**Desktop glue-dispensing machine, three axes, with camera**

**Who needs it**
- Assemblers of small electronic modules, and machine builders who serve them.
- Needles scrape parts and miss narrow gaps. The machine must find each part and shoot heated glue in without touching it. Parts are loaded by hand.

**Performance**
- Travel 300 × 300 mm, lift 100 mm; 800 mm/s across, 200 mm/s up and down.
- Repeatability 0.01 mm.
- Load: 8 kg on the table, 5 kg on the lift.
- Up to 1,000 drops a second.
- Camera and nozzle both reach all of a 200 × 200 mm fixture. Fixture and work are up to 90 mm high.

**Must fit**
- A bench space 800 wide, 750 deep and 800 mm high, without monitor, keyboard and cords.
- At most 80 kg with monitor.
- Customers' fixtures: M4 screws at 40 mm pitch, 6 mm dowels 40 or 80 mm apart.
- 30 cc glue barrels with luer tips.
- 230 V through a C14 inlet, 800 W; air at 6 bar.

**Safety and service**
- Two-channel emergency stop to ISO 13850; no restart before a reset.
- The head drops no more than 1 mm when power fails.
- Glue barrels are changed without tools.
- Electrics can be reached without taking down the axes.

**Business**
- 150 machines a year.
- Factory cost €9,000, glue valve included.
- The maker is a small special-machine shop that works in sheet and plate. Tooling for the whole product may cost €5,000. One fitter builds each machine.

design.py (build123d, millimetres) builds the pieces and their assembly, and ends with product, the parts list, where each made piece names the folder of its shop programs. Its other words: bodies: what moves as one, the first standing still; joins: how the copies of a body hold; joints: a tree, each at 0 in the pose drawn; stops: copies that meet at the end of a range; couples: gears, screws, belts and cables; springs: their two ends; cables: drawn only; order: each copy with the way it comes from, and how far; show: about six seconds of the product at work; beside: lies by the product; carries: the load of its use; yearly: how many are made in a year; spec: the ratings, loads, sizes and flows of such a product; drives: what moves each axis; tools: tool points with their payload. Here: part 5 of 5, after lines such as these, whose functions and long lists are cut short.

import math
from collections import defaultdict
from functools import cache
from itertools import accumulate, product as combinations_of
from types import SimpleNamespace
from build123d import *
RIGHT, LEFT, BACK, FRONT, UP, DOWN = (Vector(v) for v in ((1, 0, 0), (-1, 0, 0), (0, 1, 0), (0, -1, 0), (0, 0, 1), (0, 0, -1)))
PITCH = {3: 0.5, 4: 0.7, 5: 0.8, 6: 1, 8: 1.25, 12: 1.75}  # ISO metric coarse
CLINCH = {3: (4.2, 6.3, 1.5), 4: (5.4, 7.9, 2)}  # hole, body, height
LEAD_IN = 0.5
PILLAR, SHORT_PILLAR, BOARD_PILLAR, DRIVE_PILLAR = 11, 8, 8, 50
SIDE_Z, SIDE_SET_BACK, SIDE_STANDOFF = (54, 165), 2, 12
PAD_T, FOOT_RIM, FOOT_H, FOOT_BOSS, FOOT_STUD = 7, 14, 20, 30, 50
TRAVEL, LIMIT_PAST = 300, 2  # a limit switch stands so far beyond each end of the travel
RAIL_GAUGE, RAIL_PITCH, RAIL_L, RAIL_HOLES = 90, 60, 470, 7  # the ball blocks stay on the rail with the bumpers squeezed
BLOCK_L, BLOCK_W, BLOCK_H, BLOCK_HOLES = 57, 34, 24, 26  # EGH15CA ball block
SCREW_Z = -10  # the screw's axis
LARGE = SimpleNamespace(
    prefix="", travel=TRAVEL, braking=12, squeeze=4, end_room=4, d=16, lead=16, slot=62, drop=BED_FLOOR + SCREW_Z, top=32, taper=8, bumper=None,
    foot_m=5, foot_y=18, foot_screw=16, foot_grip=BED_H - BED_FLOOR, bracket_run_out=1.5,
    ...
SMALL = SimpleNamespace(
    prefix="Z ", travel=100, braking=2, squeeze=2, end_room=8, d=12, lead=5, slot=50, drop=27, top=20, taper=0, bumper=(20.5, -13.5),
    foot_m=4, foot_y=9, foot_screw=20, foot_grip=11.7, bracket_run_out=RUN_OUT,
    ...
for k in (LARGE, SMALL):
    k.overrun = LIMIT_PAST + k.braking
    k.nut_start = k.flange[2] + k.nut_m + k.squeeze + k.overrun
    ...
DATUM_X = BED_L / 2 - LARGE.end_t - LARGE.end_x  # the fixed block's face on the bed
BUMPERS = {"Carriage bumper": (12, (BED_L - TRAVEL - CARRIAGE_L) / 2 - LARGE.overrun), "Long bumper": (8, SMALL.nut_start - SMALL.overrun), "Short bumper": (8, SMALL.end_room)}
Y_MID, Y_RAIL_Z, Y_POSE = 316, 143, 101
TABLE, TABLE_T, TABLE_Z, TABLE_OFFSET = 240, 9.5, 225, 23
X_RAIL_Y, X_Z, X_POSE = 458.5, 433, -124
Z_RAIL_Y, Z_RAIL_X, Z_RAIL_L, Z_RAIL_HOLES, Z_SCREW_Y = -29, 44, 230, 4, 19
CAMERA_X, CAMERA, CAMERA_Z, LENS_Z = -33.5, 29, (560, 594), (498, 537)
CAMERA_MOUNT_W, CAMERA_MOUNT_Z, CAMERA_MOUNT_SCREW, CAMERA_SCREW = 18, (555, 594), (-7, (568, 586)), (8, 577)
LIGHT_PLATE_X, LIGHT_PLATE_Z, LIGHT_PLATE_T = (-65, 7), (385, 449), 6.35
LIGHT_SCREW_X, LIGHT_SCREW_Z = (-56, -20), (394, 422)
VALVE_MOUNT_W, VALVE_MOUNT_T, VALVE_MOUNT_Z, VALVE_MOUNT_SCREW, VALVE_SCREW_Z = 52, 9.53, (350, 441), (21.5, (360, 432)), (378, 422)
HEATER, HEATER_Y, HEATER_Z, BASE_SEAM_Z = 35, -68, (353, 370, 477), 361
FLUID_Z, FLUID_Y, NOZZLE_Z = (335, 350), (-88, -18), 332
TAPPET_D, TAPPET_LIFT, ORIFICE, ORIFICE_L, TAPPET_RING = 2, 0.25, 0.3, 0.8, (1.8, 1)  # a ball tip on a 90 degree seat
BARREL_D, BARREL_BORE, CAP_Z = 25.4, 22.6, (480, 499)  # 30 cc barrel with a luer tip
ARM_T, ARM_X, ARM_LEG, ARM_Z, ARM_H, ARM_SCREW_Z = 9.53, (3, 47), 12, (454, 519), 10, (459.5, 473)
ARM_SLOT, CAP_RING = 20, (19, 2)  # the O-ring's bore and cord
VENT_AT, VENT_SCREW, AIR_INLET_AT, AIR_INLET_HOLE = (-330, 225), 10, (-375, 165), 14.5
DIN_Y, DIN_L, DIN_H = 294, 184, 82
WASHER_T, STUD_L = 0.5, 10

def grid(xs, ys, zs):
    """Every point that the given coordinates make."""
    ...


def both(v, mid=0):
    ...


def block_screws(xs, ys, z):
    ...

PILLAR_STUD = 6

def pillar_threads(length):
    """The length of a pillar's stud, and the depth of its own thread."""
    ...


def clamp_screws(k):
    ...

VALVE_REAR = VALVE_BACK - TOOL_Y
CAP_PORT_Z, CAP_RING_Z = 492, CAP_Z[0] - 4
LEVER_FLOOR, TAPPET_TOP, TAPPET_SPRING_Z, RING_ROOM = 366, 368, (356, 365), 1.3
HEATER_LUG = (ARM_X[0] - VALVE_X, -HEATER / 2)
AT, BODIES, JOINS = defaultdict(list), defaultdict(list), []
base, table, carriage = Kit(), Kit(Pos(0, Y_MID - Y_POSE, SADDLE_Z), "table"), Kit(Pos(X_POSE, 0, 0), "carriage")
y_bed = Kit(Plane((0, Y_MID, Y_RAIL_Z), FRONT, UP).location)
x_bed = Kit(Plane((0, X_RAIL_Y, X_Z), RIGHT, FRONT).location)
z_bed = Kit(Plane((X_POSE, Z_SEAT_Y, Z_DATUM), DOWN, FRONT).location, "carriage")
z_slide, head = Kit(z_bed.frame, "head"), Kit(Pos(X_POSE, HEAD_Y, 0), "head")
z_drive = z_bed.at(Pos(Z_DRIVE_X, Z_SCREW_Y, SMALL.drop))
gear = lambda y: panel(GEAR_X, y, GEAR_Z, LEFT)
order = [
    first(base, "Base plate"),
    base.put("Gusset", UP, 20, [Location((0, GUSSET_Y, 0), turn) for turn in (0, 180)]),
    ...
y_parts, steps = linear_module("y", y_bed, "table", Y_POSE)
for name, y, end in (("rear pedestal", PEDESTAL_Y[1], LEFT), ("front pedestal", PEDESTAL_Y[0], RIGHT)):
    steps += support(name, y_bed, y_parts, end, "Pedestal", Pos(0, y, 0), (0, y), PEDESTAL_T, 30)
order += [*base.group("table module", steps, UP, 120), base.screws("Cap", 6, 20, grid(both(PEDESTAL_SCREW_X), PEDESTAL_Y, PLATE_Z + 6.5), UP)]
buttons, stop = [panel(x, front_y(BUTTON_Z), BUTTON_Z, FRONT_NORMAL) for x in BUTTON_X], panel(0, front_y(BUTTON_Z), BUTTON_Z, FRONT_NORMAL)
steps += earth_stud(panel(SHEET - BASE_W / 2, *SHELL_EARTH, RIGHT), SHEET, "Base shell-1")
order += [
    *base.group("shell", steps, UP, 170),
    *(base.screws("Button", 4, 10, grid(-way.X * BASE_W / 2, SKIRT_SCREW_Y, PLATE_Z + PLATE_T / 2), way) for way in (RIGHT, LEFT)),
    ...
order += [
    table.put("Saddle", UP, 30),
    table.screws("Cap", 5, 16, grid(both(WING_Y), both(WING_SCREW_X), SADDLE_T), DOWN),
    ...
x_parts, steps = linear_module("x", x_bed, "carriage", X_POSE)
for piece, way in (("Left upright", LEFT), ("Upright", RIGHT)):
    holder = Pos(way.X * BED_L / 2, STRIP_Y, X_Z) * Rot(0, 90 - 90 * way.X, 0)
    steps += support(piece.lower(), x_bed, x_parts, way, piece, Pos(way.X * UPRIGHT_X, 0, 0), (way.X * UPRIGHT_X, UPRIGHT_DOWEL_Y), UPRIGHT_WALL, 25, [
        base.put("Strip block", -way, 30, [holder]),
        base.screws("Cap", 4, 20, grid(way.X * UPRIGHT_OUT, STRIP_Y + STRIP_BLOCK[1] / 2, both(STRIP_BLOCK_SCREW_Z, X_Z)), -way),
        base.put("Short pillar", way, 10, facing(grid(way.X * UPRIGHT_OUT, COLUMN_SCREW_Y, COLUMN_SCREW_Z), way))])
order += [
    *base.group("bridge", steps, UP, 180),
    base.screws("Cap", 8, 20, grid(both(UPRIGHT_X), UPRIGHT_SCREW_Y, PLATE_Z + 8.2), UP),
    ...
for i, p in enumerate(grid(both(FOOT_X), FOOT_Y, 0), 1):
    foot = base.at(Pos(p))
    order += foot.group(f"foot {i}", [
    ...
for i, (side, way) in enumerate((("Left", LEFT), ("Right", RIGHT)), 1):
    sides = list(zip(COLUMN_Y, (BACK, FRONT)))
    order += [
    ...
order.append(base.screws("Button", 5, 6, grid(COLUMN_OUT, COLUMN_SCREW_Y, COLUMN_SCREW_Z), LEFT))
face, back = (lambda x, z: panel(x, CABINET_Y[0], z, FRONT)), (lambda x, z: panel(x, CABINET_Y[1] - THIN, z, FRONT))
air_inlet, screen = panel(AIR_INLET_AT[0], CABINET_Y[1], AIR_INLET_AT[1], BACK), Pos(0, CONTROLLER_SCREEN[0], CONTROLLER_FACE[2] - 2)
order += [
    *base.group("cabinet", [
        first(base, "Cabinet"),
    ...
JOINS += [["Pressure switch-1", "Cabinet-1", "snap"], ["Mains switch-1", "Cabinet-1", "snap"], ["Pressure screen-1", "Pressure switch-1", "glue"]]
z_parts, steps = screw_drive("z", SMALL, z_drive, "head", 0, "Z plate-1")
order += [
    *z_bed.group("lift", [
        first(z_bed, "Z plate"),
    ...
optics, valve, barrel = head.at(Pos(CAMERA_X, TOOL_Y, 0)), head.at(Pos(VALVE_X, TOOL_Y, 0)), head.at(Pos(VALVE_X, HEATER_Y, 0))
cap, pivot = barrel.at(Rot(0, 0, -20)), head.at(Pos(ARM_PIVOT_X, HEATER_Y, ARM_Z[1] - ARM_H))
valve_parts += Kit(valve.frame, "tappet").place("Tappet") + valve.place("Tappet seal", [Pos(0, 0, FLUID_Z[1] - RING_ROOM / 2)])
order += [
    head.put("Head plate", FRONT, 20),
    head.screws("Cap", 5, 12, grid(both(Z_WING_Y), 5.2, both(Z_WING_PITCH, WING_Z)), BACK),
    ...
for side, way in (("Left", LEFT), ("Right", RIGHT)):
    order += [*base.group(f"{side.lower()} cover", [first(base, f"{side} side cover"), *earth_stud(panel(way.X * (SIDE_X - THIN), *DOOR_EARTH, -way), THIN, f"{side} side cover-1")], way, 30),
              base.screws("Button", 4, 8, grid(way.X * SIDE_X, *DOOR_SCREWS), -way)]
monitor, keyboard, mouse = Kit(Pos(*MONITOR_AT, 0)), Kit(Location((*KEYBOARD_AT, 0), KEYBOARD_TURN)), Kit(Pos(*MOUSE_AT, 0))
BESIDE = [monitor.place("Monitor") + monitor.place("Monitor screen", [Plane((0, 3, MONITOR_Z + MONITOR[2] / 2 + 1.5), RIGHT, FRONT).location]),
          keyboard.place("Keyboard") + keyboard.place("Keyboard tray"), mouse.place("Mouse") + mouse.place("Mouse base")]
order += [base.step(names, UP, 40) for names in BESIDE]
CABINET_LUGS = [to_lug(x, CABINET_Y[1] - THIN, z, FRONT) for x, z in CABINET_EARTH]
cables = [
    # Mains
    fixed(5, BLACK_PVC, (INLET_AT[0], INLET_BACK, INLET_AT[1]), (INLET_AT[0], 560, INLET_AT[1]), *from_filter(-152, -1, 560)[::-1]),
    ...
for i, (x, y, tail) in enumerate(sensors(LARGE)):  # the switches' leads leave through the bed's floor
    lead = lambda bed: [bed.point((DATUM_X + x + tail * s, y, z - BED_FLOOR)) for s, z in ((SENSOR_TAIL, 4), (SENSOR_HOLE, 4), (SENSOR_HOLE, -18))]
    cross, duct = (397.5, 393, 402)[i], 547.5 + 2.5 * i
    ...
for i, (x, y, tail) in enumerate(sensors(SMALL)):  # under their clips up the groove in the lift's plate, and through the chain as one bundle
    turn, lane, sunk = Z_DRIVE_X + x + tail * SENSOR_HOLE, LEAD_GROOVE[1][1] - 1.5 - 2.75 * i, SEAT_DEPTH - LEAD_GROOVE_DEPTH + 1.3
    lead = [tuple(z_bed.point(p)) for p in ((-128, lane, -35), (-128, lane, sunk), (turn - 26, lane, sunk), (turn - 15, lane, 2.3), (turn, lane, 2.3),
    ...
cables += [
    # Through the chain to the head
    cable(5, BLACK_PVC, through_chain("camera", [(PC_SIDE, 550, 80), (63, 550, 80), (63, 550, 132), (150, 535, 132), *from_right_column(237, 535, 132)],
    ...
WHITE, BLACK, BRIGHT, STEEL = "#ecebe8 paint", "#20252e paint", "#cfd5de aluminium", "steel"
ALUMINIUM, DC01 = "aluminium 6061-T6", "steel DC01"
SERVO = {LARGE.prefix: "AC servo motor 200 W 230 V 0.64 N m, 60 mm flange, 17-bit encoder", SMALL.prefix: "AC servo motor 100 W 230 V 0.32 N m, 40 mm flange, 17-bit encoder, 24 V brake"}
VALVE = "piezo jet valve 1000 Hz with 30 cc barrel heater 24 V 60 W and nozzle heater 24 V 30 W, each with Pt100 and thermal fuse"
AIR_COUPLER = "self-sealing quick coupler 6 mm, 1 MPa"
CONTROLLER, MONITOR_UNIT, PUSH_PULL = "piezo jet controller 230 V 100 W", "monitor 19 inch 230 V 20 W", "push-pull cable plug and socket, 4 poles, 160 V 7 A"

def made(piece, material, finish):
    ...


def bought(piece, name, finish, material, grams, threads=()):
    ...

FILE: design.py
def threads(points, way, d, depth, pitch=None, male=False):
    return [{"male": male, "d": d, "pitch": pitch or PITCH[d], "from": list(p), "to": list(p + way * depth)} for p in points]


ORIGIN = grid(0, 0, 0)


def drive_pieces(k, grams):
    piece = lambda text: k.prefix + text if k.prefix else text.capitalize()
    screw, pair = f"ball screw {k.d} x {k.lead}, C5, preloaded nut", f"angular-contact bearing pair {'708' if k.prefix else '7001'} DF, sealed"
    end, m = "BEARING 626" if k.prefix else "BEARING 6000", k.bearing[0]
    return {
        **{key: value for text in ("fixed block", "end block", "motor bracket", "nut bracket") for key, value in made(piece(text), ALUMINIUM, BRIGHT).items()},
        **made(piece("bearing cap"), "structural steel S355", "zinc steel"),
        **bought(piece("ball screw"), screw, STEEL, "hardened steel", grams[0], threads(grid(-k.fixed_t + 1, 0, 0), LEFT, m, k.locknut[1] + 2, 1, True)),
        **bought(piece("ball nut"), screw, STEEL, "hardened steel", grams[1]),
        **bought(piece("thrust bearing outer ring"), pair, STEEL, "bearing steel", grams[2]),
        **bought(piece("thrust bearing inner ring"), pair, STEEL, "bearing steel", grams[2] / 2),
        piece("end bearing outer ring"): {"bought": end}, piece("end bearing inner ring"): {"bought": end},
        **bought(piece("locknut"), f"bearing locknut M{m}x1 with locking screw", "blackened steel", "steel", grams[2] / 3, threads(ORIGIN, UP, m, k.locknut[1], 1)),
        **bought(piece("coupling"), f"clamping double disc coupling {k.coupling[0]} x {k.coupling[1]}, bores {k.end_d} and {k.shaft[0]}, hubs {k.hub_l} long, {k.disc_bore} clear through the discs",
                 "aluminium", "aluminium", grams[3], threads([p + FRONT * (p.Y + LEAD_IN) for p in clamp_screws(k)], FRONT, k.clamp[0], k.clamp[1] - 2)),
        **bought(piece("servo motor"), SERVO[k.prefix], "#1c1d20 paint", "aluminium", grams[4]),
        **bought(piece("servo rotor"), SERVO[k.prefix], STEEL, "steel", grams[5])}


def pillar(piece, m, length):
    stud, depth = pillar_threads(length)
    return bought(piece, f"hexagon pillar M{m} x {length}, male-female", "zinc steel", "steel", round(0.07 * m * length + 0.5, 1),
                  threads(ORIGIN, DOWN, m, stud, male=True) + threads(grid(0, 0, length), DOWN, m, depth))


def panel_nut(piece, d, height):
    return bought(piece, f"panel nut M{d}x1", "nickel", "brass", round(0.04 * d * height, 1), threads(ORIGIN, UP, d, height, 1))


pieces = {}

for entry in [
    *(made(piece, DC01, WHITE) for piece in ("Base shell", "Rear panel", "Left side cover", "Right side cover", "Corner cover", "Table axis cover", "Beam strip", "Beam hood", "Beam tray",
                                              "Column panel", "Z housing", "Chain bracket", "Cabinet", "Cabinet lid")),
    *(made(piece, DC01, BLACK) for piece in ("Left column", "Right column")),
    *(made(piece, ALUMINIUM, BRIGHT) for piece in ("Base plate", "Pedestal", "Saddle", "Carriage", "Z plate", "Z carriage", "Head plate", "Camera mount", "Light plate")),
    *(made(piece, ALUMINIUM, "#23262b aluminium") for piece in ("Upright", "Left upright", "Strip block", "Valve mount")),
    *(made(piece, ALUMINIUM, "#8d939b aluminium") for piece in ("Light post", "Barrel post", "Barrel arm")),
    made("Gusset", ALUMINIUM, "aluminium"), made("Switchgear panel", "galvanised steel DX51D", "zinc steel"),
    made("Deck bar", ALUMINIUM, "aluminium"), made("Table", ALUMINIUM, "#55565a aluminium"), made("Bed", "aluminium 6063-T6", "#23262b aluminium"), made("Flag", DC01, "zinc steel"),
    made("Foot", "free-cutting steel 11SMnPb30", "chrome"), made("Foot pad", "rubber NBR", "#e2661c rubber"), made("IO board", "FR4", "green"),
    drive_pieces(LARGE, (640, 200, 30, 65, 650, 200)), drive_pieces(SMALL, (150, 100, 16, 26, 560, 90)),
    {piece: {"bought": {"Cap": "ISO4762 ", "Button": "ISO7380 "}[piece.split()[0]] + piece.split()[-1], "finish": "stainless steel"} for piece in AT if " screw M" in piece},
    {piece: {"bought": "ISO2338 " + piece.split()[-1]} for piece in AT if piece.startswith("Dowel")},
    {f"Clinch nut M{m}": {"bought": f"CLINCH M{m}"} for m in CLINCH},
    {"Standoff": {"bought": f"STANDOFF M4x{SIDE_STANDOFF}"}, "Foot stud": {"bought": f"ROD M12x{FOOT_STUD}"}, "Foot nut": {"bought": "ISO4035 M12"}, "Nut M4": {"bought": "ISO4032 M4"}},
    {"Earth stud": {"bought": f"STUD M4x{STUD_L}"}},
    bought("Shoulder screw", f"shoulder screw ISO 7379 6 x {ARM_H}, M5", "blackened steel", "alloy steel", 6, threads(ORIGIN, DOWN, 5, 9.5, male=True)),
    bought("Diamond pin", "diamond locating pin 4 m6 x 20, hardened and ground", STEEL, "hardened steel", 1.8),
    {"Cap ring": {"bought": f"ORING {CAP_RING[0]}x{CAP_RING[1]}", "material": "rubber FKM"}},
    bought("Toothed washer", "toothed lock washer DIN 6798 A4.3", "zinc steel", "spring steel", 0.15),
    *(bought(piece + " grommet", "grommet strip, cut to length", "black rubber", "rubber EPDM", grams) for piece, grams in (("Hood", 2), ("Upper", 6), ("Lower", 2))),
    bought("Deck grommet", "grommet strip, adhesive-lined, cut to length", "black rubber", "rubber EPDM", 0.3),
    pillar("Pillar", 5, PILLAR), pillar("Short pillar", 5, SHORT_PILLAR), pillar("Board pillar", 3, BOARD_PILLAR), pillar("Drive pillar", 4, DRIVE_PILLAR),
    bought("Rail", f"profile rail EGR15U x {RAIL_L}", STEEL, "hardened steel", 570), bought("Z rail", f"profile rail EGR15U x {Z_RAIL_L}", STEEL, "hardened steel", 290),
    bought("Ball block", "linear guide ball block EGH15CA, sealed", STEEL, "hardened steel", 150, threads(block_screws([0], [0], BLOCK_H), DOWN, 4, 6)),
    bought("Proximity switch", "inductive proximity switch 8 mm flat, 24 V NPN", "#d9a21b plastic", "PBT", 3),
    *(bought(piece, f"urethane stop {d} x {length:g} with M4 stud", "#d98a2b plastic", "polyurethane", round(d * d * length / 1000 + 1), threads(ORIGIN, DOWN, 4, PILLAR_STUD, male=True))
      for piece, (d, length) in BUMPERS.items()),
    *(bought(piece, "energy chain 15 x 60, R62, 25 links, with separators and end brackets with combs", "#262a31 plastic", "PA6", grams) for piece, grams in (("Chain run", 220), ("Chain loop", 150))),
    bought("Valve plug", PUSH_PULL, "nickel", "brass", 12), bought("Valve socket", PUSH_PULL, "#a3242a plastic", "PSU", 3),
    *(bought(piece, "push-pull cable plug and socket, 8 poles, 24 V 5 A", "nickel", "brass", 14) for piece in ("Heater plug", "Heater socket")),
    bought("Air plug", AIR_COUPLER, "nickel", "brass", 8), bought("Air socket", AIR_COUPLER, "black plastic", "PBT", 9),
    bought("Lead coupler", "in-line cable coupler, 4 poles, 160 V 7 A", "black plastic", "PA6", 6),
    bought("Light plug", "latching cable plug and socket, 3 poles, 24 V 3 A", "#ecebe8 plastic", "PA6", 3), bought("Lead tag", "cable marker tag", "#f4f4f0 plastic", "PA6", 2),
    bought("Tie mount", "self-adhesive mount 20 x 20 with cable tie", "#ecebe8 plastic", "PA6", 2), bought("Lead clip", "flat cable clip for M3", "zinc steel", "steel", 0.6),
    bought("Push button", "stainless push button 19 mm, 24 V 2 A", "chrome", "stainless steel", 25, threads(ORIGIN, DOWN, 19, 16, 1, True)), panel_nut("Button nut", 19, 3),
    bought("Stop button", "emergency stop 22 mm, twist release, 2 NC, 24 V 3 A", "#b5161b plastic", "PA6", 40, threads(ORIGIN, DOWN, 22, 12, 1, True)), panel_nut("Stop nut", 22, 4),
    bought("Stop guard", "guard ring for a 22 mm emergency stop", "#f08a2a plastic", "PC", 10),
    bought("Mains inlet", "IEC C14 inlet 250 V 10 A with fuse T6.3 A", "black plastic", "PA6", 20),
    bought("Fan", "fan 80 x 25, 24 V 2 W", "black plastic", "PBT", 85),
    bought("Servo drive", "AC servo drive 230 V 200 W, 1.6 A rated, 5.8 A peak, with safe torque off", "#3a3d44 plastic", "PC and aluminium", 750),
    bought("Computer", "fanless industrial PC 24 V 35 W", "#4a4e57 aluminium", "aluminium", 1000),
    bought("Motion controller", "motion controller, 3 axes, 24 V 5 W", "#2e5fa8 paint", "steel", 420),
    bought("Light controller", "LED light controller 24 V 10 W for top-hat rail", "#25272b plastic", "PA6", 90),
    bought("Safety relay", "safety relay 24 V 2 W, two channels, monitored reset, force-guided contacts 6 A, instant and delayed", "#e8c21a plastic", "PA6", 230),
    bought("Power supply", "power supply 230 V to 24 V 8.3 A 200 W", "aluminium", "aluminium", 560),
    bought("Mains filter", "mains filter 250 V 10 A", "nickel", "steel", 190),
    bought("Mounting rail", f"top-hat rail 35 x 7.5 x {DIN_L}", "zinc steel", "steel", 55),
    bought("Breaker", "circuit breaker 2-pole C6, 230 V", "#e4e4e0 plastic", "PA6", 200),
    bought("Contactor", "modular contactor 230 V 25 A with mirror contact, 24 V coil", "#cfd0cc plastic", "PA6", 190),
    bought("Terminal block", "distribution terminals L, N, PE, 230 V 24 A", "#8c9096 plastic", "PA6", 90),
    bought("Earth lug", "ring terminal M4 for 1.5 mm2", "tin", "copper", 1),
    bought("Solid-state relay", "solid-state relay 60 V 10 A DC", "black plastic", "PBT", 90),
    bought("Terminal strip", "terminal strip, 12 ways on two levels, 24 V 10 A", "#8c9096 plastic", "PA6", 45),
    bought("Vent valve", "3/2 solenoid valve 24 V 2 W, vents without power", "#c9ccd1 plastic", "aluminium", 70, threads(grid(both(VENT_SCREW), 0, 0), UP, 4, 9)),
    bought("Air filter", "air filter 5 um, bulkhead push-in for 8 mm tube, 10 bar", "nickel", "aluminium", 60, threads(ORIGIN, UP, 14, 14, 1, True)), panel_nut("Bulkhead nut", 14, 4),
    bought("Regulator", "precision regulator 0.1 to 8 bar", "#d8d8d2 paint", "aluminium", 130, threads(ORIGIN, UP, 12, 6, 1, True)), panel_nut("Regulator nut", 12, 3),
    bought("Regulator knob", "push-on knob 26 for a 6 mm stem with a flat", "#e2e1da plastic", "ABS", 8),
    bought("Jet controller", CONTROLLER, "#5aa2dc aluminium", "aluminium", 1400), bought("Controller bezel", CONTROLLER, "#10151f plastic", "ABS", 10),
    bought("Controller screen", CONTROLLER, "#3b527c plastic", "glass", 25), bought("Jet key", CONTROLLER, "#2a66b8 plastic", "PC", 1), bought("Power key", CONTROLLER, "#5a2a3c plastic", "PC", 1),
    bought("Temperature controller", "temperature controller 48 x 48, Pt100, 230 V 5 W", "#2b3540 plastic", "PC", 120),
    bought("Pressure switch", "digital pressure switch 10 bar, 24 V", "#ecebe4 plastic", "PBT", 45), bought("Pressure screen", "digital pressure switch 10 bar, 24 V", "#2c313d plastic", "PC", 1),
    bought("Mains switch", "rocker switch 2-pole 250 V 16 A", "black plastic", "PA6", 14), bought("Rocker", "rocker switch 2-pole 250 V 16 A", "#b3262a plastic", "PC", 2),
    bought("Valve body", VALVE, "#1e2026 aluminium", "aluminium", 230, threads(grid(0, VALVE_REAR, VALVE_SCREW_Z), FRONT, 4, 8)),
    bought("Piezo stack", VALVE, "#4d7a55 plastic", "ceramic", 16), bought("Valve lever", VALVE, STEEL, "steel", 7), bought("Tappet", VALVE, STEEL, "carbide", 1),
    bought("Tappet spring", VALVE, STEEL, "stainless steel", 1), bought("Fluid box", VALVE, "#383c3a aluminium", "aluminium", 85), bought("Nozzle", VALVE, STEEL, "carbide", 1),
    bought("Tappet seal", VALVE, "black rubber", "rubber FKM", 0.02), bought("Nozzle heater", VALVE, "stainless steel", "stainless steel", 3),
    bought("Cleaning plug", VALVE, "stainless steel", "stainless steel", 4), bought("Heater base", VALVE, BRIGHT, "aluminium", 45),
    bought("Barrel heater", VALVE, "#2a303c aluminium", "aluminium", 210, threads(grid(HEATER_LUG[0] + ARM_LEG / 2, ARM_T / 2, ARM_SCREW_Z), BACK, 4, 9)),
    bought("Barrel", "30 cc glue barrel with luer tip, filled", "#d9d9d6 plastic", "PP", 45),
    bought("Barrel cap", "barrel adapter 30 cc, M5 port", "#cdb99b plastic", "PEEK", 14, threads(grid(12, 0, CAP_PORT_Z), LEFT, 5, 6.5)),
    bought("Air elbow", "push-in elbow M5 for 6 mm tube", "black plastic", "PBT", 4, threads(grid(12, 0, CAP_PORT_Z), LEFT, 5, 5, male=True)),
    bought("Thumb screw", "knurled thumb screw M5 x 25", "blackened steel", "steel", 18, threads(ORIGIN, DOWN, 5, 25, male=True)),
    bought("Camera", "CCD camera 29 x 29, GigE PoE, C-mount, with locking plug", "#4678ab aluminium", "aluminium", 70,
           threads(grid(CAMERA / 2, both(CAMERA_SCREW[0]), CAMERA_SCREW[1]), LEFT, 3, 7) + threads(grid(0, 0, CAMERA_Z[0]), UP, 25.4, 5, 0.794)),
    bought("Camera plug", "CCD camera 29 x 29, GigE PoE, C-mount, with locking plug", "black plastic", "PVC", 12),
    bought("Lens", "C-mount lens 50 mm with extension ring", "#1d2028 aluminium", "aluminium and glass", 120, threads(grid(0, 0, CAMERA_Z[0]), UP, 25.4, 4, 0.794, True)),
    bought("Coaxial light", "coaxial LED light 24 V 5 W", "#2a303c aluminium", "aluminium", 230, threads(grid(LIGHT_SCREW_X, -LIGHT_PLATE_T, LIGHT_SCREW_Z), FRONT, 3, 6.5)),
    bought("Monitor", MONITOR_UNIT, "#1d2129 plastic", "ABS", 1900), bought("Monitor screen", MONITOR_UNIT, "#070b12 plastic", "glass", 700),
    bought("Keyboard", "wireless keyboard", "#17191f plastic", "ABS", 260), bought("Keyboard tray", "wireless keyboard", "#5fb0dc plastic", "ABS", 80),
    bought("Mouse", "wireless mouse", "#17191f plastic", "ABS", 50), bought("Mouse base", "wireless mouse", "#5fb0dc plastic", "ABS", 20),
]:
    pieces.update(entry)

# Each axis: what it rides on, what it moves, its screw drive, the way in which it counts, and how far it stands from the motor's end
AXES = {"y": ("frame", "table", y_parts, LARGE, y_bed.at(Pos(DATUM_X, 0, SCREW_Z)), Y_POSE + TRAVEL / 2),
        "x": ("frame", "carriage", x_parts, LARGE, x_bed.at(Pos(DATUM_X, 0, SCREW_Z)), X_POSE + TRAVEL / 2),
        "z": ("carriage", "head", z_parts, SMALL, z_drive, 0)}
joints, stops, couples, drives = [], [], [], []
for name, (on, moves, parts, k, kit, travelled) in AXES.items():
    line = {"at": list(kit.point((k.nut_start + travelled, 0, 0))), "axis": kit.way(RIGHT)}
    ends = [-travelled - k.overrun, k.travel - travelled + k.overrun]
    thrust = lambda torque: round(0.9 * 2000 * math.pi * torque / k.lead)  # N, at 90 % efficiency
    joints += [{"name": name, "type": "slide", "on": on, "moves": moves, **line, "range": ends},
               {"name": name + " screw", "type": "hinge", "on": on, "moves": name + " screw", **line}]
    stops += [{"joint": name, "at": at, "between": [parts.runner, bumper]} for at, bumper in zip(ends, parts.bumpers)]
    couples.append({"follows": name + " screw", "drive": name, "ratio": -360 / k.lead, "between": [parts.screw, parts.nut], "unit": True})
    drives.append({"joint": name, "by": [parts.motor, parts.rotor], "rated": thrust(0.32 if k is SMALL else 0.64), "peak": thrust(0.95 if k is SMALL else 1.9),
                   "speed": 200 if k is SMALL else 800, "brake": k is SMALL})

# A new barrel: back the thumb screw out of the cap's dimple, and swing the arm back. Under pressure the cap follows the screw, and vents while it is still held.
FREE_TURNS, ALL_TURNS = 3, 28
joints += [
    {"name": "barrel arm", "type": "hinge", "on": "head", "moves": "barrel arm", "at": list(pivot.point((0, 0, 0))), "axis": list(UP), "range": [0, 90],
     "after": {"thumb screw": -360 * FREE_TURNS}, "holds_by": ["Thumb screw-1", "Barrel cap-1"]},
    {"name": "thumb screw", "type": "screw", "on": "barrel arm", "moves": "thumb screw", "at": list(barrel.point((0, 0, ARM_Z[1]))), "axis": list(DOWN),
     "pitch": PITCH[5], "range": [-360 * ALL_TURNS, 0], "comes_out": True},
    {"name": "tappet", "type": "slide", "on": "head", "moves": "tappet", "at": list(valve.point((0, 0, TAPPET_TOP))), "axis": list(DOWN), "range": [0, TAPPET_LIFT]}]
stops += [*({"joint": "barrel arm", "at": at, "between": ["Barrel arm-1", "Barrel post-1"]} for at in (0, 90)), {"joint": "thumb screw", "at": 0, "between": ["Thumb screw-1", "Barrel cap-1"]},
          {"joint": "tappet", "at": 0, "between": ["Tappet-1", "Valve lever-1"]}, {"joint": "tappet", "at": TAPPET_LIFT, "between": ["Tappet-1", "Nozzle-1"]}]

product = {
    "name": "Desktop three-axis vision glue-jetting robot",
    "yearly": 150,
    "pieces": pieces,
    "bodies": dict(BODIES),
    "joins": JOINS,
    "joints": joints,  # a slide's range runs from bumper to bumper; the controller uses 300, 300 and 100 of it
    "stops": stops,
    "couples": couples,
    "drives": drives,
    "springs": [{"copy": "Tappet spring-1", **{end: [body, list(valve.point((0, 0, z)))] for end, body, z in zip(("from", "to"), ("head", "tappet"), TAPPET_SPRING_Z)}}],
    "tools": [{"on": "Nozzle-1", "at": list(valve.point((0, 0, NOZZLE_Z))), "payload_kg": 5},
              {"on": "Table-1", "at": [0, Y_MID - Y_POSE + TABLE_OFFSET, TABLE_Z], "payload_kg": 8}],
    "cables": cables,
    "order": order,
    "beside": [name for names in BESIDE for name in names],
    "carries": [{"on": ["Table-1"], "newtons": 80}],
    "show": [{"move": {"x": 157, "y": -70}, "seconds": 1},
             {"move": {"x": 9, "y": 10, "z": 85}, "seconds": 1},
             {"move": {"x": 169}, "seconds": 1, "steady": True},
             {"move": {"y": -150}, "seconds": 1, "steady": True},
             {"move": {"x": 9}, "seconds": 1, "steady": True},
             {"move": {"y": 10}, "seconds": 1, "steady": True},
             {"move": {"x": 0, "y": 0, "z": 0}, "seconds": 0.8}],
    "spec": {"grams": 70000, "volts": 230, "watts": 800,
             "flows": [{"of": "air", "bar": 6, "in": list(cap.point((20, -5, CAP_PORT_Z))), "out": list(barrel.point((0, 0, CAP_Z[0] - 20))), "bore": 2.5},
                       {"of": "glue", "bar": 6, "in": list(barrel.point((0, 0, HEATER_Z[1] + 10))), "out": list(valve.point((0, 0, NOZZLE_Z + ORIFICE_L / 2))),
                        "open": {"tappet": 0}, "shut": {"tappet": TAPPET_LIFT}, "bore": 0.15}]},
}
